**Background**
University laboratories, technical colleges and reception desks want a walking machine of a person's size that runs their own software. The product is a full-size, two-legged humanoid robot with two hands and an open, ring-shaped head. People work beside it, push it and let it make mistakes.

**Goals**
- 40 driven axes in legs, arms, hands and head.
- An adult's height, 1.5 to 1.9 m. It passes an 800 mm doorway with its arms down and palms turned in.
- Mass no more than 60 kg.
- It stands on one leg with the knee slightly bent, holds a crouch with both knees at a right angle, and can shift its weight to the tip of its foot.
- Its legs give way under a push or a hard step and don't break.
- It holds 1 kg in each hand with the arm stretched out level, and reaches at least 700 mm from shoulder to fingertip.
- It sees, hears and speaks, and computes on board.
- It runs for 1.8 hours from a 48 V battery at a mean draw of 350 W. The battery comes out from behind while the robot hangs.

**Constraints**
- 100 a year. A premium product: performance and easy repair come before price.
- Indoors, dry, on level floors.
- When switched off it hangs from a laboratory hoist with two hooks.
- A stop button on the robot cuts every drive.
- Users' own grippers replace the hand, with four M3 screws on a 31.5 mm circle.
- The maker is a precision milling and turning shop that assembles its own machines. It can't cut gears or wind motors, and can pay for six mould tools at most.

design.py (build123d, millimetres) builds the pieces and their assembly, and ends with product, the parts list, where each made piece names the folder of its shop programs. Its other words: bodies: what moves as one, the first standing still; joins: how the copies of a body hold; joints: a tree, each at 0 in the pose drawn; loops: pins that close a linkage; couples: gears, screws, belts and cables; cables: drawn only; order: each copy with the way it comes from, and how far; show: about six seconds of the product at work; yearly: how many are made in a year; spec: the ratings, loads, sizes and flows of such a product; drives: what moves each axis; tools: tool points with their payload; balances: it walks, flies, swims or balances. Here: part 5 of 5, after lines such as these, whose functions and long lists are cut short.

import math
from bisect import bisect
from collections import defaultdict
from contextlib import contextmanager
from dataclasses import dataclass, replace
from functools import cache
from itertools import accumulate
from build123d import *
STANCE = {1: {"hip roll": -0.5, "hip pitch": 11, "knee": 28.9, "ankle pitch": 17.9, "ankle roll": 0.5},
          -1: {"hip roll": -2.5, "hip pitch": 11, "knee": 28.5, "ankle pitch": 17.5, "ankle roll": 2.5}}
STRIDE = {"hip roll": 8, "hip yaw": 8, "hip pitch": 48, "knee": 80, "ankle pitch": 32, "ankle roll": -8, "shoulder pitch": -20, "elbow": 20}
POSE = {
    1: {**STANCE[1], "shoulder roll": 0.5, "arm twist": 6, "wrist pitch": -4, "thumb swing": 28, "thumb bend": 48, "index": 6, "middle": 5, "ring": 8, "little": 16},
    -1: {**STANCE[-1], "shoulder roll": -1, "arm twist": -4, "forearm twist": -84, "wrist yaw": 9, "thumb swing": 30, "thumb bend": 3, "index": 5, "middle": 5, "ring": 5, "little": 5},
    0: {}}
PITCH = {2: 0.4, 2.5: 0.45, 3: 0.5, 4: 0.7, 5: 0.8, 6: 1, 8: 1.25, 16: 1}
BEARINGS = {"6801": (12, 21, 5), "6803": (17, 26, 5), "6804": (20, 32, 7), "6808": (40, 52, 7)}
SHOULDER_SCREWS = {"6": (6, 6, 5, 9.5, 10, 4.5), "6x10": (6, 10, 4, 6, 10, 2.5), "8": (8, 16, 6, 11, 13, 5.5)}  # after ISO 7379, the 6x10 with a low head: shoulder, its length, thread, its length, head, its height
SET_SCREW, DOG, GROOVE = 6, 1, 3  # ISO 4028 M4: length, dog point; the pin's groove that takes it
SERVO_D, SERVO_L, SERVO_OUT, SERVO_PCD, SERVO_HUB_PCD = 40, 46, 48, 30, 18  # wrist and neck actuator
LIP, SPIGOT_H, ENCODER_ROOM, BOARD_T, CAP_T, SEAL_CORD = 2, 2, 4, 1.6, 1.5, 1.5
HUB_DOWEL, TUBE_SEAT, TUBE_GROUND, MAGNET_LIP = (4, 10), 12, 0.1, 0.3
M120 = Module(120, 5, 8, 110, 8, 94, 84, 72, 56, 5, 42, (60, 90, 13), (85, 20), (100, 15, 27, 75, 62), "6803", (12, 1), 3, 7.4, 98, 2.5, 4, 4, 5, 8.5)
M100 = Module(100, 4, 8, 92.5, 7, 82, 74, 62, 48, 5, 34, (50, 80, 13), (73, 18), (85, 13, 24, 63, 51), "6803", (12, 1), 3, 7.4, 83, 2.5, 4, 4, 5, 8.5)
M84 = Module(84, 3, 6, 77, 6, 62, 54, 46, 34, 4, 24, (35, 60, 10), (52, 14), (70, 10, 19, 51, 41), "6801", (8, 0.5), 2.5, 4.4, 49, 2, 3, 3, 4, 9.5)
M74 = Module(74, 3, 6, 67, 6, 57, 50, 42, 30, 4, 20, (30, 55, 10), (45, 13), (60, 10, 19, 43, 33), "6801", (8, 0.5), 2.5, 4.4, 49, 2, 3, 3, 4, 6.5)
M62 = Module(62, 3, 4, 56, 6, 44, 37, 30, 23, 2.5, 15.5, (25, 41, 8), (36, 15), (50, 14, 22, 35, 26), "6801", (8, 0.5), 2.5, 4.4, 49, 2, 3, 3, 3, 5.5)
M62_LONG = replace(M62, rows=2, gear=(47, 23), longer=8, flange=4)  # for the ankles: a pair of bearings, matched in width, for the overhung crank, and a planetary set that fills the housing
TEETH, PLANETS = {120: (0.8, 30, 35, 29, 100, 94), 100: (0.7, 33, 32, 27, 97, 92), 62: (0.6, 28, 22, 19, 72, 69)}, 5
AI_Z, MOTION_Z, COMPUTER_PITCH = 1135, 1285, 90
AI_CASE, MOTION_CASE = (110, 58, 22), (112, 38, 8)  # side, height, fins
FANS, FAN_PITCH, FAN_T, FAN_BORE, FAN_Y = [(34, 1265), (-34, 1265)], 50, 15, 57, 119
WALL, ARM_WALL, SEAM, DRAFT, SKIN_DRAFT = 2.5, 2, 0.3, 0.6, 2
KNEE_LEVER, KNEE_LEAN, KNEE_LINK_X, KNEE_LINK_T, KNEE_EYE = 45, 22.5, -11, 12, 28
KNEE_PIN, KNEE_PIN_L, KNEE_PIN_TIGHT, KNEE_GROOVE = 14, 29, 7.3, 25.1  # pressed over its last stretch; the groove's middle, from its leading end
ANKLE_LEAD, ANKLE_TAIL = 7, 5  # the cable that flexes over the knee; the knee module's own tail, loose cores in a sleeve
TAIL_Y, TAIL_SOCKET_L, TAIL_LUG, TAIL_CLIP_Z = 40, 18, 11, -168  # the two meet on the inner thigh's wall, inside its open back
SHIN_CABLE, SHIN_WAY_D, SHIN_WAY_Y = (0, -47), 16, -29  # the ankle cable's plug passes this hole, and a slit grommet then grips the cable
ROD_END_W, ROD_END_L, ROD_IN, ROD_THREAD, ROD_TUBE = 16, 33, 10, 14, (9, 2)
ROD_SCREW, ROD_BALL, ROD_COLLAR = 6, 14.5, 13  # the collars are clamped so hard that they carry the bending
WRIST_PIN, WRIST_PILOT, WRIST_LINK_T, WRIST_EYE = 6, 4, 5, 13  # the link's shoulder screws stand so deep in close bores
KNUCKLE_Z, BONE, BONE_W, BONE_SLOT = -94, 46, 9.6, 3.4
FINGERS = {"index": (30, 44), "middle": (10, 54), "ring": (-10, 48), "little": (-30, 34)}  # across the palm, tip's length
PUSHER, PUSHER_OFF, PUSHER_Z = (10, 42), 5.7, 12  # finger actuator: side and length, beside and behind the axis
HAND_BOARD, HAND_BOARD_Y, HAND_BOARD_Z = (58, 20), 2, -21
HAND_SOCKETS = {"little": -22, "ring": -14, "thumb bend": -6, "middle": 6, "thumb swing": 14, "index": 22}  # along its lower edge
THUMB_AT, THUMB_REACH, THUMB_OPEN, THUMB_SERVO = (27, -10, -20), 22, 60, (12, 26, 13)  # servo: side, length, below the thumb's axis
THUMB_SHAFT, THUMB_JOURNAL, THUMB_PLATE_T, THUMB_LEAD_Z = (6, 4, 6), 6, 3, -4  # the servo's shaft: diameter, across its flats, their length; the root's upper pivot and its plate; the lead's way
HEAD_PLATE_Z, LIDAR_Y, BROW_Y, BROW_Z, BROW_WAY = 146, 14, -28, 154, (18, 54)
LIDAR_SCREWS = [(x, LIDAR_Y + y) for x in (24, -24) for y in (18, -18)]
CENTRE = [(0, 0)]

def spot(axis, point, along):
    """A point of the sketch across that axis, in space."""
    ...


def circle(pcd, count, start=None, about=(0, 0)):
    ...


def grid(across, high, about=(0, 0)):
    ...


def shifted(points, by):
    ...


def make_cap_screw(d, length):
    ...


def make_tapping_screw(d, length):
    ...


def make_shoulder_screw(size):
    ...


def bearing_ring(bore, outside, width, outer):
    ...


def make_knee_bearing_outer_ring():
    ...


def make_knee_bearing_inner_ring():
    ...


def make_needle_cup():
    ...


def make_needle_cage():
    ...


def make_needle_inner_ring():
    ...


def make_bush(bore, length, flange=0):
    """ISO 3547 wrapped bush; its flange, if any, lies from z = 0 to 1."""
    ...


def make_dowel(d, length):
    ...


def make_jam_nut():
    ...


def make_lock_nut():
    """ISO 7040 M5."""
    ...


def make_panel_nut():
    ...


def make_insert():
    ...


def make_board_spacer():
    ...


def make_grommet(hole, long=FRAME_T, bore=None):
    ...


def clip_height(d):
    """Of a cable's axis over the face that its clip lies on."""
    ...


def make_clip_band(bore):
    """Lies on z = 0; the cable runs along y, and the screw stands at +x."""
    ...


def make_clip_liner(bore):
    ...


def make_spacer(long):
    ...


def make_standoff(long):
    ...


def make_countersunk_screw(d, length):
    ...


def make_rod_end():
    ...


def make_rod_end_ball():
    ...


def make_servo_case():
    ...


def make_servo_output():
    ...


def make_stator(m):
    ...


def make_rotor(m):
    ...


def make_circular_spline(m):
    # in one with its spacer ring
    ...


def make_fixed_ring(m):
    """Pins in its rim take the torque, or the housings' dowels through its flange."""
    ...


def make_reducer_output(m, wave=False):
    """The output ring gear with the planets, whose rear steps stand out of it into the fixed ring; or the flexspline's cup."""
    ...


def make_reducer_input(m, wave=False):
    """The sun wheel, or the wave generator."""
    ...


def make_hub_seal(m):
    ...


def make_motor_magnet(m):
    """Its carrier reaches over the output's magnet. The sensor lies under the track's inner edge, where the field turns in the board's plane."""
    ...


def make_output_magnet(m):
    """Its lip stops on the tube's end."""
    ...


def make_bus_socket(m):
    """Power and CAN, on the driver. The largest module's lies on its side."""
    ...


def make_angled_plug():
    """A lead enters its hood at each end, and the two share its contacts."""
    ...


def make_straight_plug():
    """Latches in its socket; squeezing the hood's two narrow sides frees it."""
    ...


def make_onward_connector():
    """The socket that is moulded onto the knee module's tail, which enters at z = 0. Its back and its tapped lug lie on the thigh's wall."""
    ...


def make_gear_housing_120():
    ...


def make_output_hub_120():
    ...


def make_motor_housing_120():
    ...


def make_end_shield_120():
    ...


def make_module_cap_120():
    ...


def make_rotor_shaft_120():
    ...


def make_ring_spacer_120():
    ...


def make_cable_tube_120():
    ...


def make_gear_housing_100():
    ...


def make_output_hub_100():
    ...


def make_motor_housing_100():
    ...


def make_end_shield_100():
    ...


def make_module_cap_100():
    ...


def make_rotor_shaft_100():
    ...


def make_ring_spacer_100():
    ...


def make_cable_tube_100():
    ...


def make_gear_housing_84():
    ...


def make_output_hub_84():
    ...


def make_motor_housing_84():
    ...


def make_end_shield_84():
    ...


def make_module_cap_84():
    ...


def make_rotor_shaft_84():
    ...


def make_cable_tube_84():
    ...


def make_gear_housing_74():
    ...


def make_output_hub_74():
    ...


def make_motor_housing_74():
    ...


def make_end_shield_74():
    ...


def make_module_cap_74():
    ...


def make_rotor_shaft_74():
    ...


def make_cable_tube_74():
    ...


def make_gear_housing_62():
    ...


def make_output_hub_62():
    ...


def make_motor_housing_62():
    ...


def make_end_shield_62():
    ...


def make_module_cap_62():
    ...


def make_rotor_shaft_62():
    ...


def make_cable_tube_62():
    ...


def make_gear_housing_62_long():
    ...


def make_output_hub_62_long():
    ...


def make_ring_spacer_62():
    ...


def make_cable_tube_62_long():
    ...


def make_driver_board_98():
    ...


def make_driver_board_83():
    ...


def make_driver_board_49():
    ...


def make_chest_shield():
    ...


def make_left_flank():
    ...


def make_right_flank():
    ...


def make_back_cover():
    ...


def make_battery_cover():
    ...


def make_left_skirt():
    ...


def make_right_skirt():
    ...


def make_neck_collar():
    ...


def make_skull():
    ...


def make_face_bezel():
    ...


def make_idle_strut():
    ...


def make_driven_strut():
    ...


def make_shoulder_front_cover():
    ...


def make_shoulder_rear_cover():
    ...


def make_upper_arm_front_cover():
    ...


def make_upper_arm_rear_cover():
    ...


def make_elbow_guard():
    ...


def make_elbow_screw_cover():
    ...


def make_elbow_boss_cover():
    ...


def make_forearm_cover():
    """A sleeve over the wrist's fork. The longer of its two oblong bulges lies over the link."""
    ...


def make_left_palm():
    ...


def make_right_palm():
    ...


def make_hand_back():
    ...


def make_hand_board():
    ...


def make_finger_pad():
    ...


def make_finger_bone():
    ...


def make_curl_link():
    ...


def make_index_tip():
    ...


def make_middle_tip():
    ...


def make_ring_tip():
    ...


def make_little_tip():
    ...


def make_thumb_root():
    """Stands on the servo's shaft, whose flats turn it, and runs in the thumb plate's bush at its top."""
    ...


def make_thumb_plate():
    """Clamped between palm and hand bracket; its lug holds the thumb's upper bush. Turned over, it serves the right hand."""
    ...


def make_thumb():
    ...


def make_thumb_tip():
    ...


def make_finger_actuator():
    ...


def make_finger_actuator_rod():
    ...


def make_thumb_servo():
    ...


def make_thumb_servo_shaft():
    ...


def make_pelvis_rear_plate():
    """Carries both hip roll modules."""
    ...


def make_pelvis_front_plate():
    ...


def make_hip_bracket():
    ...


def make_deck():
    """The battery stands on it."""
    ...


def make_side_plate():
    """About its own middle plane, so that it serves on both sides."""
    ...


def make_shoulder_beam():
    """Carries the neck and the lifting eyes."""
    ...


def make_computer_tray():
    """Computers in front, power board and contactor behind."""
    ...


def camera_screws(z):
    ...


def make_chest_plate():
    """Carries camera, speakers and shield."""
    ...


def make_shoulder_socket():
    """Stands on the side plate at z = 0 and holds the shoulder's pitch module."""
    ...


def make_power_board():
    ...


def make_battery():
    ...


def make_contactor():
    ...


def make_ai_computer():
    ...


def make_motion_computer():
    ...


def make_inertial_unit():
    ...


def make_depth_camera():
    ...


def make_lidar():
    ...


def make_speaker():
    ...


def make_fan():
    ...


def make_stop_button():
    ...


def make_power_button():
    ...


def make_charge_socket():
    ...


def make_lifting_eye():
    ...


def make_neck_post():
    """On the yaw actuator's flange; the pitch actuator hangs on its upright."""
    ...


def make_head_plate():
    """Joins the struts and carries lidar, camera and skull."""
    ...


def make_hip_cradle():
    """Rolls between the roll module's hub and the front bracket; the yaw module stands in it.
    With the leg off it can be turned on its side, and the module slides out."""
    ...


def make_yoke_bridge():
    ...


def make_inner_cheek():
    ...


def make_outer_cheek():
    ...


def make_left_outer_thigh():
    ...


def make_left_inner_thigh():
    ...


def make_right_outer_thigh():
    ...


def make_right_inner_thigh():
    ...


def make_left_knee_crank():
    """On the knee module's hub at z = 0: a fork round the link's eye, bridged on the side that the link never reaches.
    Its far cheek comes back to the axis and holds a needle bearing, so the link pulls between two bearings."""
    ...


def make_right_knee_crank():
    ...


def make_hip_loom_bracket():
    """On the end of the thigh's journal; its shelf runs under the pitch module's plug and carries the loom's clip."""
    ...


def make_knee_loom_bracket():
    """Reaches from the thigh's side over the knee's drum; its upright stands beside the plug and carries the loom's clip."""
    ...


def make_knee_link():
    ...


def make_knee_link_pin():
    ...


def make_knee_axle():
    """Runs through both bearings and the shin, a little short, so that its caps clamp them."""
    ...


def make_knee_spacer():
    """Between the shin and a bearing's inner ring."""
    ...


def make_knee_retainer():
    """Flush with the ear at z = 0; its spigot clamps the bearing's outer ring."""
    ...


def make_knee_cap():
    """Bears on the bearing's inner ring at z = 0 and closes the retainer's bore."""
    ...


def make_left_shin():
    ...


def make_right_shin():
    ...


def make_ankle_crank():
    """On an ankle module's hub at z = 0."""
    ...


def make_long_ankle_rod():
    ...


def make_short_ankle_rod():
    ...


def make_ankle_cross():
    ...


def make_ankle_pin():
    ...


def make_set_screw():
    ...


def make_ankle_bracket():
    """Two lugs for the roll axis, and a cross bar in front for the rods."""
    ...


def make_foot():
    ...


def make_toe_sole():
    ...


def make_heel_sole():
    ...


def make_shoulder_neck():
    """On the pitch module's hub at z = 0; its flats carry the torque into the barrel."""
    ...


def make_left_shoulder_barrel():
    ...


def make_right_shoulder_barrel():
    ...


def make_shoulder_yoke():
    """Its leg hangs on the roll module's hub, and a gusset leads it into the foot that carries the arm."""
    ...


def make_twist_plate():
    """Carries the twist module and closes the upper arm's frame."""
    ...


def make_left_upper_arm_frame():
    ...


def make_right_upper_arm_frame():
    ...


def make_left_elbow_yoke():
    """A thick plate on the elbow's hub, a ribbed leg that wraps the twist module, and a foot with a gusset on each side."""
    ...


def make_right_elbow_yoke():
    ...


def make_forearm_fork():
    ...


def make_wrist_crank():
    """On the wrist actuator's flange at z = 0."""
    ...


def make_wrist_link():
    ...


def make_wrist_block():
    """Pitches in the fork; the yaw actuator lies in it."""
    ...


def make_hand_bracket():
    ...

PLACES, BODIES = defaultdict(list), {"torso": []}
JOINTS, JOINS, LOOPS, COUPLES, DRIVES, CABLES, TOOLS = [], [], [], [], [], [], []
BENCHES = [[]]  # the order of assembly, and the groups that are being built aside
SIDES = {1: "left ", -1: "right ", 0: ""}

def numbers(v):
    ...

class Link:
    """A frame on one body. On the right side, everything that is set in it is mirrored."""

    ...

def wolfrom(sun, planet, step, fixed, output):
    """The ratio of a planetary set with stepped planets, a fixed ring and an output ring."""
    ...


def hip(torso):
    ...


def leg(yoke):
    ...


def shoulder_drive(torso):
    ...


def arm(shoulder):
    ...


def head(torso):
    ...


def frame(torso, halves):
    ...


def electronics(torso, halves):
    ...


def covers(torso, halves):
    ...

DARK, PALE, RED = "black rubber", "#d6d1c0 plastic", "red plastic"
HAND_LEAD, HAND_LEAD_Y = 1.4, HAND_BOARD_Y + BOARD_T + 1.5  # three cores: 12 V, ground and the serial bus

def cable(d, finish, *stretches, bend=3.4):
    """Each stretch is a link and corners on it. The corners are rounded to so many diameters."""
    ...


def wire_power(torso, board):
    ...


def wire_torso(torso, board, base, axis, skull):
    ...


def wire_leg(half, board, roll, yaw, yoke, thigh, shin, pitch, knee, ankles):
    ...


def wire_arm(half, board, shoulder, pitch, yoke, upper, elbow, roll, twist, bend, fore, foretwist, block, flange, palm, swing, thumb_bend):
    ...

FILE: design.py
def wire_hand(palm, swing, thumb_bend):
    def from_board(name, down):
        return palm, *[(HAND_SOCKETS[name], HAND_LEAD_Y, HAND_BOARD_Z - HAND_BOARD[1] / 2 - z) for z in (0, down)]

    end, (x, y, z), lane = KNUCKLE_Z + PUSHER_Z + PUSHER[1], THUMB_AT, HAND_SOCKETS["thumb bend"]
    for name, (across, _) in FINGERS.items():
        run = abs(across - HAND_SOCKETS[name]) / 3 + 1.3
        cable(HAND_LEAD, DARK, from_board(name, run), (palm, (across, PUSHER_OFF, end + run), (across, PUSHER_OFF, end)))
    cable(HAND_LEAD, DARK, from_board("thumb swing", 4.7), (palm, (HAND_SOCKETS["thumb swing"], y, -35.7), (x - THUMB_SERVO[0] / 2, y, -35.7)))
    cable(HAND_LEAD, DARK, from_board("thumb bend", 4.7), (palm, (lane, -3.6, -35.7), (lane, -3.6, z + THUMB_LEAD_Z), (x - 9, -3.6, z + THUMB_LEAD_Z)),
          (swing, (0, 0, THUMB_LEAD_Z), (THUMB_REACH - 5, 0, THUMB_LEAD_Z)), (thumb_bend, (-0.4, 0, -8), (-0.4, 0, -59), (8.2, 0, -59), (8.2, 0, -PUSHER_Z - PUSHER[1])))


def build():
    torso = Link("torso")
    halves = [Link("torso", side=side) for side in (1, -1)]
    torso.put("Pelvis rear plate")
    hips = [hip(half) for half in halves]
    frame(torso, halves)
    shoulders = [shoulder_drive(half) for half in halves]
    neck = head(torso)
    board = electronics(torso, halves)
    wire_power(torso, board)
    wire_torso(torso, board, *neck)
    for half, (roll, yaw, yoke) in zip(halves, hips):
        wire_leg(half, board, roll, yaw, yoke, *leg(yoke))
    covers(torso, halves)
    for half, (shoulder, pitch) in zip(halves, shoulders):
        wire_arm(half, board, shoulder, pitch, *arm(shoulder))


def copies(name, piece):
    return [place * piece for place in PLACES[name]]


# ================================================================ list of pieces
HARD, SOFT, STEEL = "aluminium 7075-T6", "aluminium 6061-T6", "alloy steel 42CrMo4"
ANODISED, BLACK, SILVER, GREY, YELLOW = "#17181b anodised aluminium", "#17181b paint", "#c6cad3 paint", "#6c7075 plastic", "#e0b81e plastic"
MOTORS = {120: (2.4, 505, 177), 100: (1.4, 332, 120), 84: (0.66, 160, 60), 74: (0.5, 138, 54), 62: (0.42, 112, 49)}  # N m, grams of stator and rotor
REDUCERS = {"Planetary 120": (M120, 145, 400, 28), "Planetary 100": (M100, 90, 270, 22), "Planetary 62": (M62_LONG, 62, 150, 6),
            "Strain wave 84": (M84, 122, 36, 46), "Strain wave 74": (M74, 95, 28, 35), "Strain wave 62": (M62, 80, 18, 24)}  # grams of ring, output and input
WAVE_SETS = {M84: "short cup component set 20", M74: "short cup component set 17", M62: "short cup component set 14"}


def made(material, finish, *names):
    return {name: {"folder": name.lower().replace(" ", "_"), "material": material, "finish": finish} for name in names}


def bought(what, material, finish, grams, threads=()):
    return {"bought": what, "material": material, "finish": finish, "grams": grams, **({"threads": list(threads)} if threads else {})}


def threads(d, points, a, b, axis="z", male=False):
    return [{"male": male, "d": d, "pitch": PITCH[d], "from": numbers(spot(axis, p, a)), "to": numbers(spot(axis, p, b))} for p in points]

def module_pieces():
    pieces = {}
    for m in (M120, M100, M84, M74, M62, M62_LONG):
        torque, stator, rotor = MOTORS[m.d]
        motor = f"frameless torque motor {m.motor[0]} x {m.motor[1]}, bore {m.motor[4]}, {torque} N m, 48 V"
        roller, grams = "crossed roller bearing {} x {} x {}, split outer ring".format(*m.roller), {120: 300, 100: 270, 84: 130, 74: 120, 62: 50}[m.d]
        journal = BEARINGS[m.bearing][0]
        pieces |= made(HARD, ANODISED, f"Gear housing {m.size}", f"Output hub {m.size}")
        pieces |= made(SOFT, ANODISED, *(f"{part} {m.d}" for part in ("Motor housing", "End shield", "Module cap")))
        pieces |= made(HARD, "aluminium", f"Rotor shaft {m.d}") | made("stainless steel 304", "stainless steel", f"Cable tube {m.size}") | made("FR4", "green", f"Driver board {m.board}")
        pieces |= {
            f"Stator {m.d}": bought(motor, "laminated silicon steel, copper", "copper", stator),
            f"Rotor {m.d}": bought(motor, "steel ring with neodymium magnets", "nickel", rotor),
            f"Roller bearing {m.d} outer ring": bought(roller, "bearing steel", "ground steel", round(0.73 * grams)),
            f"Roller bearing {m.d} inner ring": bought(roller, "bearing steel", "ground steel", round(0.27 * grams)),
            f"Hub seal {m.d}": {"bought": f"ORING {m.hub - 2}x{SEAL_CORD}", "material": "rubber NBR"},
            f"Motor encoder magnet {journal}": bought(f"encoder ring magnet, N35SH, 20 poles on its face, on a non-magnetic stainless carrier, bore {journal}", "sintered neodymium", "nickel", journal / 2),
            f"Output encoder magnet {m.tube[0]}": bought(f"encoder ring magnet, N42SH, diametral, bore {m.tube[0]}", "sintered neodymium", "nickel", m.tube[0] / 8),
            f"Bus connector {m.board}": bought(f"keyed 2+2 power and CAN board socket, 60 V {({98: '35 A, lying', 83: '30 A', 49: '15 A, low'})[m.board]}", "PA6", YELLOW, 2)}
    for name, (m, ring, output, sun) in REDUCERS.items():
        if name.startswith("Planetary"):
            size, *teeth = TEETH[m.d]
            what = "3K planetary reducer set, hardened, {:.1f} to 1: module {}, {} planets; teeth: sun {}, stepped planets {}/{}, fixed ring {}, output ring {}".format(wolfrom(*teeth), size, PLANETS, *teeth)
        else:
            what = f"strain wave reducer, {WAVE_SETS[m]}, 100 to 1"
        pieces |= {name + " ring": bought(what, "alloy steel", "grey steel", ring), name + " input": bought(what, "alloy steel", "bright steel", sun),
                   name + " output": bought(what, "alloy steel", "bright steel", output, threads(m.carrier_screw, m.carriers, m.z_roller, m.z_roller - 7))}
    return pieces


def standard_pieces():
    pieces = {}
    for name in PLACES:
        kind, _, size = name.rpartition(" ")
        if kind in ("Screw", "Tapping screw", "Dowel"):
            pieces[name] = {"bought": {"Screw": "ISO4762", "Tapping screw": "TAPPING", "Dowel": "ISO2338"}[kind] + " " + size}
        elif kind == "Shoulder screw":
            d, length, thread, reach, *_ = SHOULDER_SCREWS[size]
            pieces[name] = bought(f"shoulder screw {d} x {length}, M{thread}", "steel 12.9", "blackened steel", {4: 4, 5: 6, 6: 12}[thread], threads(thread, CENTRE, 0, -reach, male=True))
        elif kind == "Hinge pin":
            pieces[name] = bought(f"hinge pin {size}, knurled at one end", "hardened steel, nickel plated", "nickel", int(size[2:]) / 40)
        elif kind == "Spacer":
            pieces[name] = bought(f"spacer sleeve 3.2 x 8 x {size}", "aluminium", "aluminium", int(size) / 10)
        elif kind == "Grommet":
            pieces[name] = bought(f"push-in cable grommet for a {size} mm hole", "rubber EPDM", "black rubber", 0.6)
        elif kind == "Standoff":
            ends = threads(3, CENTRE, 0, -6, male=True) + threads(3, CENTRE, int(size), int(size) - 8)
            pieces[name] = bought(f"hexagon pillar M3 x {size}, male and female", "brass, nickel plated", "nickel", int(size) / 5, ends)
        elif kind in ("Bush", "Flanged bush"):
            bore, length = map(float, size.split("x"))
            pieces[name] = bought(f"{kind.lower()} ISO 3547, PTFE lined, {size}", "bronze", "bronze", round((bore + 1) * (length + 3 * (kind != "Bush")) / 38, 1))
    for bore, band, liner in ((9, 5.2, 1), (6, 4.4, 0.7)):
        what = f"P-clip {bore} mm, band 12 wide, rubber-lined steel, M5"
        pieces |= {f"P-clip {bore} band": bought(what, "zinc steel", "blackened steel", band), f"P-clip {bore} liner": bought(what, "rubber", "black rubber", liner)}
    for size in BEARINGS:
        for ring, grams in (("outer", 19), ("inner", 14)):
            pieces[f"Bearing {size} {ring} ring"] = bought("thin section bearing 40 x 52 x 7, radial, 3.4 kN", "bearing steel", "ground steel", grams) if size == "6808" else {"bought": f"BEARING {size}"}
    return pieces


def computer_threads(high):
    return threads(3, grid(COMPUTER_PITCH, COMPUTER_PITCH), 0, 8) + threads(3, grid(FAN_PITCH, FAN_PITCH), high, high - 7)


def other_pieces():
    actuator, pusher = "servo actuator 40 x 48 with gearbox, encoder and driver, 48 V, 4 N m, 10 N m peak", "micro linear servo actuator 10 mm, geared, self-locking lead screw, serial bus, 12 V, 200 N, 300 N peak, 7 mm/s"
    swing, rod_end = "micro gear servo 12 x 26, shaft in ball bearings, serial bus, 12 V, 1 N m peak", "male rod end M6, wide angle 30 degrees, 13 mm collars, 7 kN"
    knee, needle = "spherical plain bearing GE17, 17 x 30 x 14, PTFE fabric, sealed, 81 kN static", "drawn cup needle bearing HK3020, 30 x 37 x 20"
    panel_thread = threads(16, CENTRE, -9.5, -0.5, male=True)
    return {
        **made(HARD, ANODISED, "Pelvis rear plate", "Pelvis front plate", "Hip bracket", "Hip cradle", "Yoke bridge", "Inner cheek", "Outer cheek", "Left outer thigh", "Right outer thigh",
               "Left inner thigh", "Right inner thigh", "Left knee crank", "Right knee crank", "Knee link", "Knee spacer", "Knee cap", "Left shin", "Right shin",
               "Ankle crank", "Ankle cross", "Ankle bracket", "Foot", "Shoulder neck",
               "Shoulder yoke", "Twist plate", "Left upper arm frame", "Right upper arm frame", "Left elbow yoke", "Right elbow yoke", "Forearm fork", "Wrist crank", "Wrist block"),
        **made(SOFT, ANODISED, "Deck", "Side plate", "Shoulder beam", "Computer tray", "Chest plate", "Shoulder socket", "Neck post", "Head plate", "Left shoulder barrel", "Right shoulder barrel",
               "Wrist link", "Hand bracket"),
        **made(SOFT, "aluminium", "Finger bone"),
        **made(SOFT, "#6c7075 anodised aluminium", "Thumb root"),
        **made(STEEL, "blackened steel", "Knee axle", "Knee link pin", "Ankle pin"),
        **made("structural steel S355", "blackened steel", "Long ankle rod", "Short ankle rod"),
        **made("stainless steel 304", "stainless steel", "Curl link"),
        **made("PC-ABS", SILVER, "Chest shield"),
        **made("PC-ABS", "#17181b plastic", "Left flank", "Right flank", "Back cover", "Battery cover"),
        **made("PA12", SILVER, "Face bezel", "Shoulder front cover", "Shoulder rear cover", "Upper arm front cover", "Upper arm rear cover", "Elbow screw cover", "Elbow boss cover", "Forearm cover"),
        **made("PA12", BLACK, "Left skirt", "Right skirt", "Neck collar", "Skull", "Idle strut", "Driven strut", "Elbow guard"),
        **made("PA12", GREY, "Left palm", "Right palm", "Hand back", "Thumb", "Thumb tip", *(f"{name.capitalize()} tip" for name in FINGERS)),
        **made("rubber", "black rubber", "Toe sole", "Heel sole", "Finger pad"),
        **made("FR4", "green", "Power board", "Hand board"),
        **made(SOFT, ANODISED, "Knee retainer", "Hip loom bracket", "Knee loom bracket", "Thumb plate"),
        **made(SOFT, "aluminium", *(f"Ring spacer {d}" for d in TEETH)),
        "Servo case": bought(actuator, "aluminium", BLACK, 150, threads(3, circle(SERVO_PCD, 4), 0, 8)),
        "Servo output": bought(actuator, "steel", "steel", 30, threads(3, circle(SERVO_HUB_PCD, 4), SERVO_OUT, SERVO_OUT - 7)),
        "Finger actuator": bought(pusher, "aluminium", "aluminium", 17),
        "Finger actuator rod": bought(pusher, "stainless steel", "stainless steel", 2),
        "Thumb servo": bought(swing, "aluminium", BLACK, 15, threads(2, [(0, -THUMB_SERVO[1] / 2)], -THUMB_SERVO[0] / 2, -1, "y")),
        "Thumb servo shaft": bought(swing, "steel", "steel", 2),
        "Rod end": bought(rod_end, "zinc steel", "zinc steel", 11, threads(ROD_SCREW, CENTRE, -13, -ROD_END_L, "y", male=True)),
        "Rod end ball": bought(rod_end, "bearing steel", "chrome", 11),
        "Jam nut": {"bought": "ISO4035 M6"},
        "Set screw": bought("dog point set screw DIN 915 M4 x 6", "steel 45H", "blackened steel", 0.4, threads(4, CENTRE, 0, DOG + 0.2 - SET_SCREW, male=True)),
        "Knee screw": {"bought": "ISO10642 M6x16"},
        "Lock nut": {"bought": "ISO7040 M5"},
        "Knee bearing outer ring": bought(knee, "bearing steel", "ground steel", 20),
        "Knee bearing inner ring": bought(knee, "bearing steel", "chrome", 20),
        "Needle bearing cup": bought(needle, "case-hardened sheet steel", "bright steel", 21.45),
        "Needle bearing cage": bought(needle, "bearing steel 100Cr6 needles in a steel cage", "bright steel", 17.55),
        "Needle bearing inner ring": bought("needle bearing inner ring IR 25 x 30 x 20, hardened and ground", "bearing steel 100Cr6", "ground steel", 33),
        "Angled plug": bought("keyed 2+2 power and CAN cable plug, angled hood for two leads, 60 V 20 A", "PA6", "black plastic", 2),
        "Straight plug": bought("keyed 2+2 power and CAN cable plug, straight hood with two latches, 60 V 35 A", "PA6", "black plastic", 4),
        "Onward connector": bought("keyed 2+2 power and CAN cable socket with M3 lug, moulded on its tail, 60 V 15 A", "PA6", "black plastic", 4,
                                   threads(3, [(-TAIL_LUG, 0)], -clip_height(ANKLE_LEAD), clip_height(ANKLE_LEAD), "y")),
        "Insert": {"bought": "INSERT M3x6"},
        "Board spacer": bought("spacer sleeve 3.2 x 6 x 8", "PA6", "white plastic", 0.2),
        "Slit grommet": bought(f"slit cable grommet for a {SHIN_WAY_D} mm hole and a {ANKLE_LEAD} mm cable", "rubber EPDM", "black rubber", 2),
        "Cover screw": {"bought": "ISO10642 M3x8"},
        "Lifting eye": bought("eye bolt DIN580 M8, 140 kg, steel C15E, zinc-plated", "forged steel C15E", "zinc steel", 47, threads(8, CENTRE, -13, 0, male=True)),
        "Battery": bought("lithium-ion battery pack 13S 48 V 15 Ah, high-rate cells, 100 A, 225 A for 2 s, with 125 A fuse, BMS protection and thermistor", "PC-ABS V0", "dark grey plastic", 4300),
        "Contactor": bought("sealed DC contactor 100 A, 250 A for 60 s, normally open, 48 V coil", "PA6", "black plastic", 190),
        "AI computer": bought("AI computer module 275 TOPS with heat sink, 12 V 50 W", "aluminium", "dark grey paint", 700, computer_threads(AI_CASE[1])),
        "Motion computer": bought("motion computer 16 GB with CAN ports and heat sink, 12 V 28 W", "aluminium", "dark grey paint", 520, computer_threads(MOTION_CASE[1])),
        "Inertial unit": bought("inertial measurement unit, USB 5 V", "aluminium", "orange paint", 20),
        "Depth camera": bought("stereo depth camera 90 x 25 x 25 with microphones, USB 5 V", "aluminium", "#2a2c31 paint", 75, threads(3, camera_screws(0), 0, 8)),
        "Lidar": bought("dome lidar 360 degrees, 65 x 65 x 60, 12 V 6.5 W", "aluminium", "#4a5566 paint", 265, threads(3, shifted(LIDAR_SCREWS, (0, -LIDAR_Y)), 0, 7)),
        "Speaker": bought("flat voice speaker 36 mm, 8 ohm, 1 W", "zinc steel", "black paint", 9),
        "Fan": bought("axial fan 60 x 60 x 15, 12 V 1.6 W, 28 m3/h", "pbt, glass-filled", "black plastic", 41),
        "Stop button": bought("emergency stop button 16 mm, 30 mm head, twist release, 2 NC", "pa6", "red plastic", 16, panel_thread),
        "Power button": bought("latching push button switch 16 mm, 60 V 3 A", "stainless steel", "stainless steel", 14, panel_thread),
        "Charge socket": bought("keyed two-pole charging inlet for a 16 mm hole, 60 V 7 A", "zinc alloy, nickel plated", "nickel", 12, panel_thread),
        "Panel nut": bought("panel nut M16 x 1", "brass, nickel plated", "nickel", 3, threads(16, CENTRE, -WALL - 3, -WALL))}


def stance(seconds, both_sides={}, left={}, right={}, neck={}):
    angles = {1: both_sides | left, -1: both_sides | right, 0: neck}
    return {"move": {SIDES[side] + name: angle - POSE[side].get(name, 0) for side in angles for name, angle in angles[side].items()}, "seconds": seconds}


def grip(bend):
    return dict.fromkeys(FINGERS, bend)


build()

if __name__ == "__main__":
    assembly = Compound(children=[
        *copies("Gear housing 120", make_gear_housing_120()),  # Gear housing 120
        *copies("Output hub 120", make_output_hub_120()),  # Output hub 120
        *copies("Motor housing 120", make_motor_housing_120()),  # Motor housing 120
        *copies("End shield 120", make_end_shield_120()),  # End shield 120
        *copies("Module cap 120", make_module_cap_120()),  # Module cap 120
        *copies("Rotor shaft 120", make_rotor_shaft_120()),  # Rotor shaft 120
        *copies("Cable tube 120", make_cable_tube_120()),  # Cable tube 120
        *copies("Driver board 98", make_driver_board_98()),  # Driver board 98
        *copies("Gear housing 100", make_gear_housing_100()),  # Gear housing 100
        *copies("Output hub 100", make_output_hub_100()),  # Output hub 100
        *copies("Motor housing 100", make_motor_housing_100()),  # Motor housing 100
        *copies("End shield 100", make_end_shield_100()),  # End shield 100
        *copies("Module cap 100", make_module_cap_100()),  # Module cap 100
        *copies("Rotor shaft 100", make_rotor_shaft_100()),  # Rotor shaft 100
        *copies("Cable tube 100", make_cable_tube_100()),  # Cable tube 100
        *copies("Driver board 83", make_driver_board_83()),  # Driver board 83
        *copies("Gear housing 84", make_gear_housing_84()),  # Gear housing 84
        *copies("Output hub 84", make_output_hub_84()),  # Output hub 84
        *copies("Motor housing 84", make_motor_housing_84()),  # Motor housing 84
        *copies("End shield 84", make_end_shield_84()),  # End shield 84
        *copies("Module cap 84", make_module_cap_84()),  # Module cap 84
        *copies("Rotor shaft 84", make_rotor_shaft_84()),  # Rotor shaft 84
        *copies("Cable tube 84", make_cable_tube_84()),  # Cable tube 84
        *copies("Driver board 49", make_driver_board_49()),  # Driver board 49
        *copies("Gear housing 74", make_gear_housing_74()),  # Gear housing 74
        *copies("Output hub 74", make_output_hub_74()),  # Output hub 74
        *copies("Motor housing 74", make_motor_housing_74()),  # Motor housing 74
        *copies("End shield 74", make_end_shield_74()),  # End shield 74
        *copies("Module cap 74", make_module_cap_74()),  # Module cap 74
        *copies("Rotor shaft 74", make_rotor_shaft_74()),  # Rotor shaft 74
        *copies("Cable tube 74", make_cable_tube_74()),  # Cable tube 74
        *copies("Gear housing 62", make_gear_housing_62()),  # Gear housing 62
        *copies("Output hub 62", make_output_hub_62()),  # Output hub 62
        *copies("Motor housing 62", make_motor_housing_62()),  # Motor housing 62
        *copies("End shield 62", make_end_shield_62()),  # End shield 62
        *copies("Module cap 62", make_module_cap_62()),  # Module cap 62
        *copies("Rotor shaft 62", make_rotor_shaft_62()),  # Rotor shaft 62
        *copies("Cable tube 62", make_cable_tube_62()),  # Cable tube 62
        *copies("Gear housing 62 long", make_gear_housing_62_long()),  # Gear housing 62 long
        *copies("Output hub 62 long", make_output_hub_62_long()),  # Output hub 62 long
        *copies("Cable tube 62 long", make_cable_tube_62_long()),  # Cable tube 62 long
        *copies("Ring spacer 120", make_ring_spacer_120()),  # Ring spacer 120
        *copies("Ring spacer 100", make_ring_spacer_100()),  # Ring spacer 100
        *copies("Ring spacer 62", make_ring_spacer_62()),  # Ring spacer 62
        *copies("Pelvis rear plate", make_pelvis_rear_plate()),  # Pelvis rear plate
        *copies("Pelvis front plate", make_pelvis_front_plate()),  # Pelvis front plate
        *copies("Hip bracket", make_hip_bracket()),  # Hip bracket
        *copies("Hip cradle", make_hip_cradle()),  # Hip cradle
        *copies("Yoke bridge", make_yoke_bridge()),  # Yoke bridge
        *copies("Inner cheek", make_inner_cheek()),  # Inner cheek
        *copies("Outer cheek", make_outer_cheek()),  # Outer cheek
        *copies("Left outer thigh", make_left_outer_thigh()),  # Left outer thigh
        *copies("Right outer thigh", make_right_outer_thigh()),  # Right outer thigh
        *copies("Left inner thigh", make_left_inner_thigh()),  # Left inner thigh
        *copies("Right inner thigh", make_right_inner_thigh()),  # Right inner thigh
        *copies("Left knee crank", make_left_knee_crank()),  # Left knee crank
        *copies("Right knee crank", make_right_knee_crank()),  # Right knee crank
        *copies("Knee link", make_knee_link()),  # Knee link
        *copies("Left shin", make_left_shin()),  # Left shin
        *copies("Right shin", make_right_shin()),  # Right shin
        *copies("Ankle crank", make_ankle_crank()),  # Ankle crank
        *copies("Ankle cross", make_ankle_cross()),  # Ankle cross
        *copies("Ankle bracket", make_ankle_bracket()),  # Ankle bracket
        *copies("Foot", make_foot()),  # Foot
        *copies("Shoulder neck", make_shoulder_neck()),  # Shoulder neck
        *copies("Shoulder yoke", make_shoulder_yoke()),  # Shoulder yoke
        *copies("Twist plate", make_twist_plate()),  # Twist plate
        *copies("Left upper arm frame", make_left_upper_arm_frame()),  # Left upper arm frame
        *copies("Right upper arm frame", make_right_upper_arm_frame()),  # Right upper arm frame
        *copies("Left elbow yoke", make_left_elbow_yoke()),  # Left elbow yoke
        *copies("Right elbow yoke", make_right_elbow_yoke()),  # Right elbow yoke
        *copies("Deck", make_deck()),  # Deck
        *copies("Side plate", make_side_plate()),  # Side plate
        *copies("Shoulder beam", make_shoulder_beam()),  # Shoulder beam
        *copies("Computer tray", make_computer_tray()),  # Computer tray
        *copies("Chest plate", make_chest_plate()),  # Chest plate
        *copies("Shoulder socket", make_shoulder_socket()),  # Shoulder socket
        *copies("Neck post", make_neck_post()),  # Neck post
        *copies("Head plate", make_head_plate()),  # Head plate
        *copies("Left shoulder barrel", make_left_shoulder_barrel()),  # Left shoulder barrel
        *copies("Right shoulder barrel", make_right_shoulder_barrel()),  # Right shoulder barrel
        *copies("Forearm fork", make_forearm_fork()),  # Forearm fork
        *copies("Wrist crank", make_wrist_crank()),  # Wrist crank
        *copies("Wrist link", make_wrist_link()),  # Wrist link
        *copies("Bush 6x5", make_bush(WRIST_PIN, WRIST_LINK_T)),  # Bush 6x5
        *copies("Wrist block", make_wrist_block()),  # Wrist block
        *copies("Hand bracket", make_hand_bracket()),  # Hand bracket
        *copies("Finger bone", make_finger_bone()),  # Finger bone
        *copies("Knee axle", make_knee_axle()),  # Knee axle
        *copies("Knee spacer", make_knee_spacer()),  # Knee spacer
        *copies("Knee cap", make_knee_cap()),  # Knee cap
        *copies("Knee retainer", make_knee_retainer()),  # Knee retainer
        *copies("Hip loom bracket", make_hip_loom_bracket()),  # Hip loom bracket
        *copies("Knee loom bracket", make_knee_loom_bracket()),  # Knee loom bracket
        *copies("Knee link pin", make_knee_link_pin()),  # Knee link pin
        *copies("Ankle pin", make_ankle_pin()),  # Ankle pin
        *copies("Long ankle rod", make_long_ankle_rod()),  # Long ankle rod
        *copies("Short ankle rod", make_short_ankle_rod()),  # Short ankle rod
        *copies("Curl link", make_curl_link()),  # Curl link
        *copies("Chest shield", make_chest_shield()),  # Chest shield
        *copies("Left flank", make_left_flank()),  # Left flank
        *copies("Right flank", make_right_flank()),  # Right flank
        *copies("Back cover", make_back_cover()),  # Back cover
        *copies("Battery cover", make_battery_cover()),  # Battery cover
        *copies("Face bezel", make_face_bezel()),  # Face bezel
        *copies("Shoulder front cover", make_shoulder_front_cover()),  # Shoulder front cover
        *copies("Shoulder rear cover", make_shoulder_rear_cover()),  # Shoulder rear cover
        *copies("Upper arm front cover", make_upper_arm_front_cover()),  # Upper arm front cover
        *copies("Upper arm rear cover", make_upper_arm_rear_cover()),  # Upper arm rear cover
        *copies("Elbow screw cover", make_elbow_screw_cover()),  # Elbow screw cover
        *copies("Elbow boss cover", make_elbow_boss_cover()),  # Elbow boss cover
        *copies("Forearm cover", make_forearm_cover()),  # Forearm cover
        *copies("Left skirt", make_left_skirt()),  # Left skirt
        *copies("Right skirt", make_right_skirt()),  # Right skirt
        *copies("Neck collar", make_neck_collar()),  # Neck collar
        *copies("Skull", make_skull()),  # Skull
        *copies("Idle strut", make_idle_strut()),  # Idle strut
        *copies("Driven strut", make_driven_strut()),  # Driven strut
        *copies("Elbow guard", make_elbow_guard()),  # Elbow guard
        *copies("Left palm", make_left_palm()),  # Left palm
        *copies("Right palm", make_right_palm()),  # Right palm
        *copies("Hand back", make_hand_back()),  # Hand back
        *copies("Thumb root", make_thumb_root()),  # Thumb root
        *copies("Thumb plate", make_thumb_plate()),  # Thumb plate
        *copies("Thumb", make_thumb()),  # Thumb
        *copies("Thumb tip", make_thumb_tip()),  # Thumb tip
        *copies("Index tip", make_index_tip()),  # Index tip
        *copies("Middle tip", make_middle_tip()),  # Middle tip
        *copies("Ring tip", make_ring_tip()),  # Ring tip
        *copies("Little tip", make_little_tip()),  # Little tip
        *copies("Toe sole", make_toe_sole()),  # Toe sole
        *copies("Heel sole", make_heel_sole()),  # Heel sole
        *copies("Finger pad", make_finger_pad()),  # Finger pad
        *copies("Power board", make_power_board()),  # Power board
        *copies("Hand board", make_hand_board()),  # Hand board
        *copies("Stator 120", make_stator(M120)),  # Stator 120
        *copies("Rotor 120", make_rotor(M120)),  # Rotor 120
        *copies("Roller bearing 120 outer ring", bearing_ring(*M120.roller, outer=True)),  # Roller bearing 120 outer ring
        *copies("Roller bearing 120 inner ring", bearing_ring(*M120.roller, outer=False)),  # Roller bearing 120 inner ring
        *copies("Hub seal 120", make_hub_seal(M120)),  # Hub seal 120
        *copies("Motor encoder magnet 17", make_motor_magnet(M100)),  # Motor encoder magnet 17
        *copies("Output encoder magnet 12", make_output_magnet(M100)),  # Output encoder magnet 12
        *copies("Bus connector 98", make_bus_socket(M120)),  # Bus connector 98
        *copies("Stator 100", make_stator(M100)),  # Stator 100
        *copies("Rotor 100", make_rotor(M100)),  # Rotor 100
        *copies("Roller bearing 100 outer ring", bearing_ring(*M100.roller, outer=True)),  # Roller bearing 100 outer ring
        *copies("Roller bearing 100 inner ring", bearing_ring(*M100.roller, outer=False)),  # Roller bearing 100 inner ring
        *copies("Hub seal 100", make_hub_seal(M100)),  # Hub seal 100
        *copies("Bus connector 83", make_bus_socket(M100)),  # Bus connector 83
        *copies("Stator 84", make_stator(M84)),  # Stator 84
        *copies("Rotor 84", make_rotor(M84)),  # Rotor 84
        *copies("Roller bearing 84 outer ring", bearing_ring(*M84.roller, outer=True)),  # Roller bearing 84 outer ring
        *copies("Roller bearing 84 inner ring", bearing_ring(*M84.roller, outer=False)),  # Roller bearing 84 inner ring
        *copies("Hub seal 84", make_hub_seal(M84)),  # Hub seal 84
        *copies("Motor encoder magnet 12", make_motor_magnet(M62)),  # Motor encoder magnet 12
        *copies("Output encoder magnet 8", make_output_magnet(M62)),  # Output encoder magnet 8
        *copies("Bus connector 49", make_bus_socket(M62)),  # Bus connector 49
        *copies("Angled plug", make_angled_plug()),  # Angled plug
        *copies("Straight plug", make_straight_plug()),  # Straight plug
        *copies("Onward connector", make_onward_connector()),  # Onward connector
        *copies("Stator 74", make_stator(M74)),  # Stator 74
        *copies("Rotor 74", make_rotor(M74)),  # Rotor 74
        *copies("Roller bearing 74 outer ring", bearing_ring(*M74.roller, outer=True)),  # Roller bearing 74 outer ring
        *copies("Roller bearing 74 inner ring", bearing_ring(*M74.roller, outer=False)),  # Roller bearing 74 inner ring
        *copies("Hub seal 74", make_hub_seal(M74)),  # Hub seal 74
        *copies("Stator 62", make_stator(M62)),  # Stator 62
        *copies("Rotor 62", make_rotor(M62)),  # Rotor 62
        *copies("Roller bearing 62 outer ring", bearing_ring(*M62.roller, outer=True)),  # Roller bearing 62 outer ring
        *copies("Roller bearing 62 inner ring", bearing_ring(*M62.roller, outer=False)),  # Roller bearing 62 inner ring
        *copies("Hub seal 62", make_hub_seal(M62)),  # Hub seal 62
        *copies("Planetary 120 ring", make_fixed_ring(M120)),  # Planetary 120 ring
        *copies("Planetary 120 input", make_reducer_input(M120)),  # Planetary 120 input
        *copies("Planetary 120 output", make_reducer_output(M120)),  # Planetary 120 output
        *copies("Planetary 100 ring", make_fixed_ring(M100)),  # Planetary 100 ring
        *copies("Planetary 100 input", make_reducer_input(M100)),  # Planetary 100 input
        *copies("Planetary 100 output", make_reducer_output(M100)),  # Planetary 100 output
        *copies("Planetary 62 ring", make_fixed_ring(M62_LONG)),  # Planetary 62 ring
        *copies("Planetary 62 input", make_reducer_input(M62)),  # Planetary 62 input
        *copies("Planetary 62 output", make_reducer_output(M62_LONG)),  # Planetary 62 output
        *copies("Strain wave 84 ring", make_circular_spline(M84)),  # Strain wave 84 ring
        *copies("Strain wave 84 input", make_reducer_input(M84, wave=True)),  # Strain wave 84 input
        *copies("Strain wave 84 output", make_reducer_output(M84, wave=True)),  # Strain wave 84 output
        *copies("Strain wave 74 ring", make_circular_spline(M74)),  # Strain wave 74 ring
        *copies("Strain wave 74 input", make_reducer_input(M74, wave=True)),  # Strain wave 74 input
        *copies("Strain wave 74 output", make_reducer_output(M74, wave=True)),  # Strain wave 74 output
        *copies("Strain wave 62 ring", make_circular_spline(M62)),  # Strain wave 62 ring
        *copies("Strain wave 62 input", make_reducer_input(M62, wave=True)),  # Strain wave 62 input
        *copies("Strain wave 62 output", make_reducer_output(M62, wave=True)),  # Strain wave 62 output
        *copies("Servo case", make_servo_case()),  # Servo case
        *copies("Servo output", make_servo_output()),  # Servo output
        *copies("Finger actuator", make_finger_actuator()),  # Finger actuator
        *copies("Finger actuator rod", make_finger_actuator_rod()),  # Finger actuator rod
        *copies("Thumb servo", make_thumb_servo()),  # Thumb servo
        *copies("Thumb servo shaft", make_thumb_servo_shaft()),  # Thumb servo shaft
        *copies("Rod end", make_rod_end()),  # Rod end
        *copies("Rod end ball", make_rod_end_ball()),  # Rod end ball
        *copies("Jam nut", make_jam_nut()),  # Jam nut
        *copies("Set screw", make_set_screw()),  # Set screw
        *copies("Insert", make_insert()),  # Insert
        *copies("Board spacer", make_board_spacer()),  # Board spacer
        *copies("P-clip 9 band", make_clip_band(9)),  # P-clip 9 band
        *copies("P-clip 9 liner", make_clip_liner(9)),  # P-clip 9 liner
        *copies("P-clip 6 band", make_clip_band(6)),  # P-clip 6 band
        *copies("P-clip 6 liner", make_clip_liner(6)),  # P-clip 6 liner
        *copies("Lock nut", make_lock_nut()),  # Lock nut
        *copies("Cover screw", make_countersunk_screw(3, 8)),  # Cover screw
        *copies("Lifting eye", make_lifting_eye()),  # Lifting eye
        *copies("Battery", make_battery()),  # Battery
        *copies("Contactor", make_contactor()),  # Contactor
        *copies("AI computer", make_ai_computer()),  # AI computer
        *copies("Motion computer", make_motion_computer()),  # Motion computer
        *copies("Inertial unit", make_inertial_unit()),  # Inertial unit
        *copies("Depth camera", make_depth_camera()),  # Depth camera
        *copies("Lidar", make_lidar()),  # Lidar
        *copies("Speaker", make_speaker()),  # Speaker
        *copies("Fan", make_fan()),  # Fan
        *copies("Stop button", make_stop_button()),  # Stop button
        *copies("Power button", make_power_button()),  # Power button
        *copies("Charge socket", make_charge_socket()),  # Charge socket
        *copies("Panel nut", make_panel_nut()),  # Panel nut
        *copies("Dowel 4x12", make_dowel(4, 12)),  # Dowel 4x12
        *copies("Dowel 4x10", make_dowel(*HUB_DOWEL)),  # Dowel 4x10
        *copies("Screw M5x16", make_cap_screw(5, 16)),  # Screw M5x16
        *copies("Screw M2.5x6", make_cap_screw(2.5, 6)),  # Screw M2.5x6
        *copies("Screw M4x50", make_cap_screw(4, 50)),  # Screw M4x50
        *copies("Screw M5x12", make_cap_screw(5, 12)),  # Screw M5x12
        *copies("Screw M4x10", make_cap_screw(4, 10)),  # Screw M4x10
        *copies("Screw M4x12", make_cap_screw(4, 12)),  # Screw M4x12
        *copies("Screw M4x16", make_cap_screw(4, 16)),  # Screw M4x16
        *copies("Screw M3x10", make_cap_screw(3, 10)),  # Screw M3x10
        *copies("Grommet 12", make_grommet(12)),  # Grommet 12
        *copies("Screw M3x8", make_cap_screw(3, 8)),  # Screw M3x8
        *copies("Screw M3x12", make_cap_screw(3, 12)),  # Screw M3x12
        *copies("Tapping screw 2.9x13", make_tapping_screw(2.9, 13)),  # Tapping screw 2.9x13
        *copies("Tapping screw 2.9x9.5", make_tapping_screw(2.9, 9.5)),  # Tapping screw 2.9x9.5
        *copies("Screw M3x16", make_cap_screw(3, 16)),  # Screw M3x16
        *copies("Grommet 16", make_grommet(16)),  # Grommet 16

        *copies("Spacer 20", make_spacer(20)),  # Spacer 20
        *copies("Screw M3x35", make_cap_screw(3, 35)),  # Screw M3x35
        *copies("Flanged bush 10x9", make_bush(10, 9, 18)),  # Flanged bush 10x9
        *copies("Flanged bush 8x9.5", make_bush(8, 9.5, 15)),  # Flanged bush 8x9.5
        *copies("Shoulder screw 8", make_shoulder_screw("8")),  # Shoulder screw 8
        *copies("Dowel 3x10", make_dowel(3, 10)),  # Dowel 3x10
        *copies("Dowel 3x14", make_dowel(3, 14)),  # Dowel 3x14
        *copies("Screw M2.5x16", make_cap_screw(2.5, 16)),  # Screw M2.5x16
        *copies("Screw M2x6", make_cap_screw(2, 6)),  # Screw M2x6
        *copies("Screw M3x40", make_cap_screw(3, 40)),  # Screw M3x40
        *copies("Screw M3x45", make_cap_screw(3, 45)),  # Screw M3x45
        *copies("Screw M6x25", make_cap_screw(6, 25)),  # Screw M6x25
        *copies("Bush 14x12", make_bush(KNEE_PIN, KNEE_LINK_T)),  # Bush 14x12
        *copies("Knee screw", make_countersunk_screw(6, 16)),  # Knee screw
        *copies("Slit grommet", make_grommet(SHIN_WAY_D, bore=ANKLE_LEAD - 0.4)),  # Slit grommet
        *copies("Screw M5x20", make_cap_screw(5, 20)),  # Screw M5x20
        *copies("Screw M4x40", make_cap_screw(4, 40)),  # Screw M4x40
        *copies("Screw M5x10", make_cap_screw(5, 10)),  # Screw M5x10
        *copies("Standoff 35", make_standoff(35)),  # Standoff 35
        *copies("Standoff 30", make_standoff(30)),  # Standoff 30
        *copies("Spacer 40", make_spacer(40)),  # Spacer 40
        *copies("Screw M3x55", make_cap_screw(3, 55)),  # Screw M3x55
        *copies("Tapping screw 4.2x13", make_tapping_screw(4.2, 13)),  # Tapping screw 4.2x13
        *copies("Screw M3x20", make_cap_screw(3, 20)),  # Screw M3x20
        *copies("Screw M5x40", make_cap_screw(5, 40)),  # Screw M5x40
        *copies("Flanged bush 6x4", make_bush(6, 4, 12)),  # Flanged bush 6x4
        *copies("Screw M3x14", make_cap_screw(3, 14)),  # Screw M3x14
        *copies("Shoulder screw 6x10", make_shoulder_screw("6x10")),  # Shoulder screw 6x10
        *copies("Shoulder screw 6", make_shoulder_screw("6")),  # Shoulder screw 6
        *copies("Hinge pin 2x8", make_dowel(2, 8)),  # Hinge pin 2x8
        *copies("Hinge pin 2x14", make_dowel(2, 14)),  # Hinge pin 2x14
        *copies("Hinge pin 2x78", make_dowel(2, 78)),  # Hinge pin 2x78
        *copies("Hinge pin 2x20", make_dowel(2, 20)),  # Hinge pin 2x20
        *copies("Tapping screw 2.2x6.5", make_tapping_screw(2.2, 6.5)),  # Tapping screw 2.2x6.5
        *copies("Tapping screw 2.2x13", make_tapping_screw(2.2, 13)),  # Tapping screw 2.2x13
        *copies("Tapping screw 2.2x16", make_tapping_screw(2.2, 16)),  # Tapping screw 2.2x16
        *copies("Tapping screw 2.9x19", make_tapping_screw(2.9, 19)),  # Tapping screw 2.9x19
        *copies("Bearing 6801 outer ring", bearing_ring(*BEARINGS["6801"], outer=True)),  # Bearing 6801 outer ring
        *copies("Bearing 6801 inner ring", bearing_ring(*BEARINGS["6801"], outer=False)),  # Bearing 6801 inner ring
        *copies("Bearing 6803 outer ring", bearing_ring(*BEARINGS["6803"], outer=True)),  # Bearing 6803 outer ring
        *copies("Bearing 6803 inner ring", bearing_ring(*BEARINGS["6803"], outer=False)),  # Bearing 6803 inner ring
        *copies("Bearing 6804 outer ring", bearing_ring(*BEARINGS["6804"], outer=True)),  # Bearing 6804 outer ring
        *copies("Bearing 6804 inner ring", bearing_ring(*BEARINGS["6804"], outer=False)),  # Bearing 6804 inner ring
        *copies("Knee bearing outer ring", make_knee_bearing_outer_ring()),  # Knee bearing outer ring
        *copies("Knee bearing inner ring", make_knee_bearing_inner_ring()),  # Knee bearing inner ring
        *copies("Needle bearing cup", make_needle_cup()),  # Needle bearing cup
        *copies("Needle bearing cage", make_needle_cage()),  # Needle bearing cage
        *copies("Needle bearing inner ring", make_needle_inner_ring()),  # Needle bearing inner ring
        *copies("Bearing 6808 outer ring", bearing_ring(*BEARINGS["6808"], outer=True)),  # Bearing 6808 outer ring
        *copies("Bearing 6808 inner ring", bearing_ring(*BEARINGS["6808"], outer=False)),  # Bearing 6808 inner ring
    ])

product = {
    "name": "Full-size bipedal humanoid robot with ring head, 40 axes",
    "yearly": 100,
    "pieces": module_pieces() | other_pieces() | standard_pieces(),
    "bodies": BODIES,
    # Metric screws in metal are locked with medium threadlocker.
    "joins": JOINS,
    "joints": JOINTS,
    "loops": LOOPS,
    "couples": COUPLES,
    "drives": DRIVES,  # both ankle modules work each ankle axis, and each is listed with one of the two
    "tools": TOOLS,
    "balances": True,
    # Supply rails
    #   BAT      battery with its own protection, thermistor and 125 A fuse: 48 V, 7 A mean, 100 A, 225 A for 2 s. 16 mm2 leads to the power board's studs, and from there to the contactor; charge socket through a 7 A fuse
    #   DRIVES   48 V, 100 A, 250 A for 60 s (all drives' peaks together are 218 A), from BAT through the contactor. Its coil and the precharge are fed through the power button
    #            and both closed contacts of the stop button: pressed, it cuts every drive. Each limb cable has a socket and a fuse of its own, and carries a CAN pair
    #   AI       12 V, 5 A step-down from BAT behind a 5 A fuse, started by the power button: AI computer with its fan, and by its USB the chest camera
    #   MOTION   12 V, 5 A likewise: motion computer with its fan, both exhaust fans, lidar; by USB the inertial unit and head camera; the speakers on its audio output. One five-pair cable takes its CAN ports to the power board
    #            Each CAN bus has 120 ohm in its port, and 120 ohm on the hand board (arms) or on the power board (legs and neck)
    #   HAND     12 V, 3 A step-down on each hand board, from the arm cable's 48 V
    # Motors. Each module's stator is soldered to its own driver board, which also carries the chips of its motor and output encoders. No joint has a brake: unpowered, the robot hangs from its lifting eyes
    #   hip roll                   driver 98, 20 A from the bus: 6 mm lead behind the battery, 2 mm2, 20 A fuse
    #   hip yaw, hip pitch         driver 83, 15 A: 6 mm lead between the hips, 2 mm2; the inner 10 mm loom, 4 mm2; 20 A fuses
    #   knee                       driver 98, 20 A: the outer 10 mm loom, 4 mm2, 30 A fuse
    #   upper and lower ankle      driver 49, 6 A each: from the knee's driver and its 15 A fuse, a tail through the shaft to the socket in the thigh's open back; from there a 7 mm cable over the knee, and a 6 mm link, 1.5 mm2
    #   shoulder pitch             driver 83, 15 A: 5 mm lead, 1.5 mm2, 15 A fuse
    #   shoulder roll, arm twist, elbow, forearm twist   driver 49, 6 A each and 10 A for the whole chain: 4 mm cable from plug to plug through the hollow shafts, 10 A fuse
    #   wrist and neck actuators   own drivers and encoders, 2 A: further along that chain; two leads from the neck's plug, 5 A fuse
    #   finger and thumb actuators own drivers and position sensors, 0.5 A: the hand board at the chain's end turns CAN into their serial bus; a three-core lead to each
    "cables": CABLES,
    "order": BENCHES[0],
    "show": [
        stance(0.9, {"shoulder roll": 8}, left=STRIDE, right={"shoulder pitch": 25, "elbow": 45, "forearm twist": 0}),
        stance(0.7, left=STANCE[1] | {"shoulder pitch": 0, "hip yaw": 0}, right={"shoulder pitch": 0}),
        stance(0.9, left={"shoulder pitch": 25, "elbow": 45}, right=STRIDE),
        stance(1.0, {"shoulder pitch": 35, "shoulder roll": 4, "arm twist": -18, "elbow": 60, "wrist yaw": 0},
               right=STANCE[-1] | {"hip yaw": 0, "thumb swing": 80}, neck={"neck pitch": 18}),
        stance(0.7, {"wrist pitch": 15}, right=grip(50) | {"thumb bend": 20}),
        stance(1.2, left={"shoulder pitch": 10, "elbow": 90, "forearm twist": -60, "wrist yaw": 12},
               right=grip(3) | {"shoulder pitch": 80, "shoulder roll": 45, "elbow": 95, "forearm twist": 60, "wrist pitch": -10, "wrist yaw": 20, "thumb swing": 10},
               neck={"neck pitch": -5, "neck yaw": -25}),
        stance(0.6, right={"arm twist": 20, "wrist yaw": -20}, neck={"neck yaw": 20}),
        {"move": {d["joint"]: 0 for d in DRIVES if not d["joint"].startswith(tuple("left " + digit for digit in (*FINGERS, "thumb")))}, "seconds": 1.5}],
    "spec": {"grams": 60000, "size": [None, None, 1660], "volts": 48, "watts": 350, "run_hours": 1.8},
}
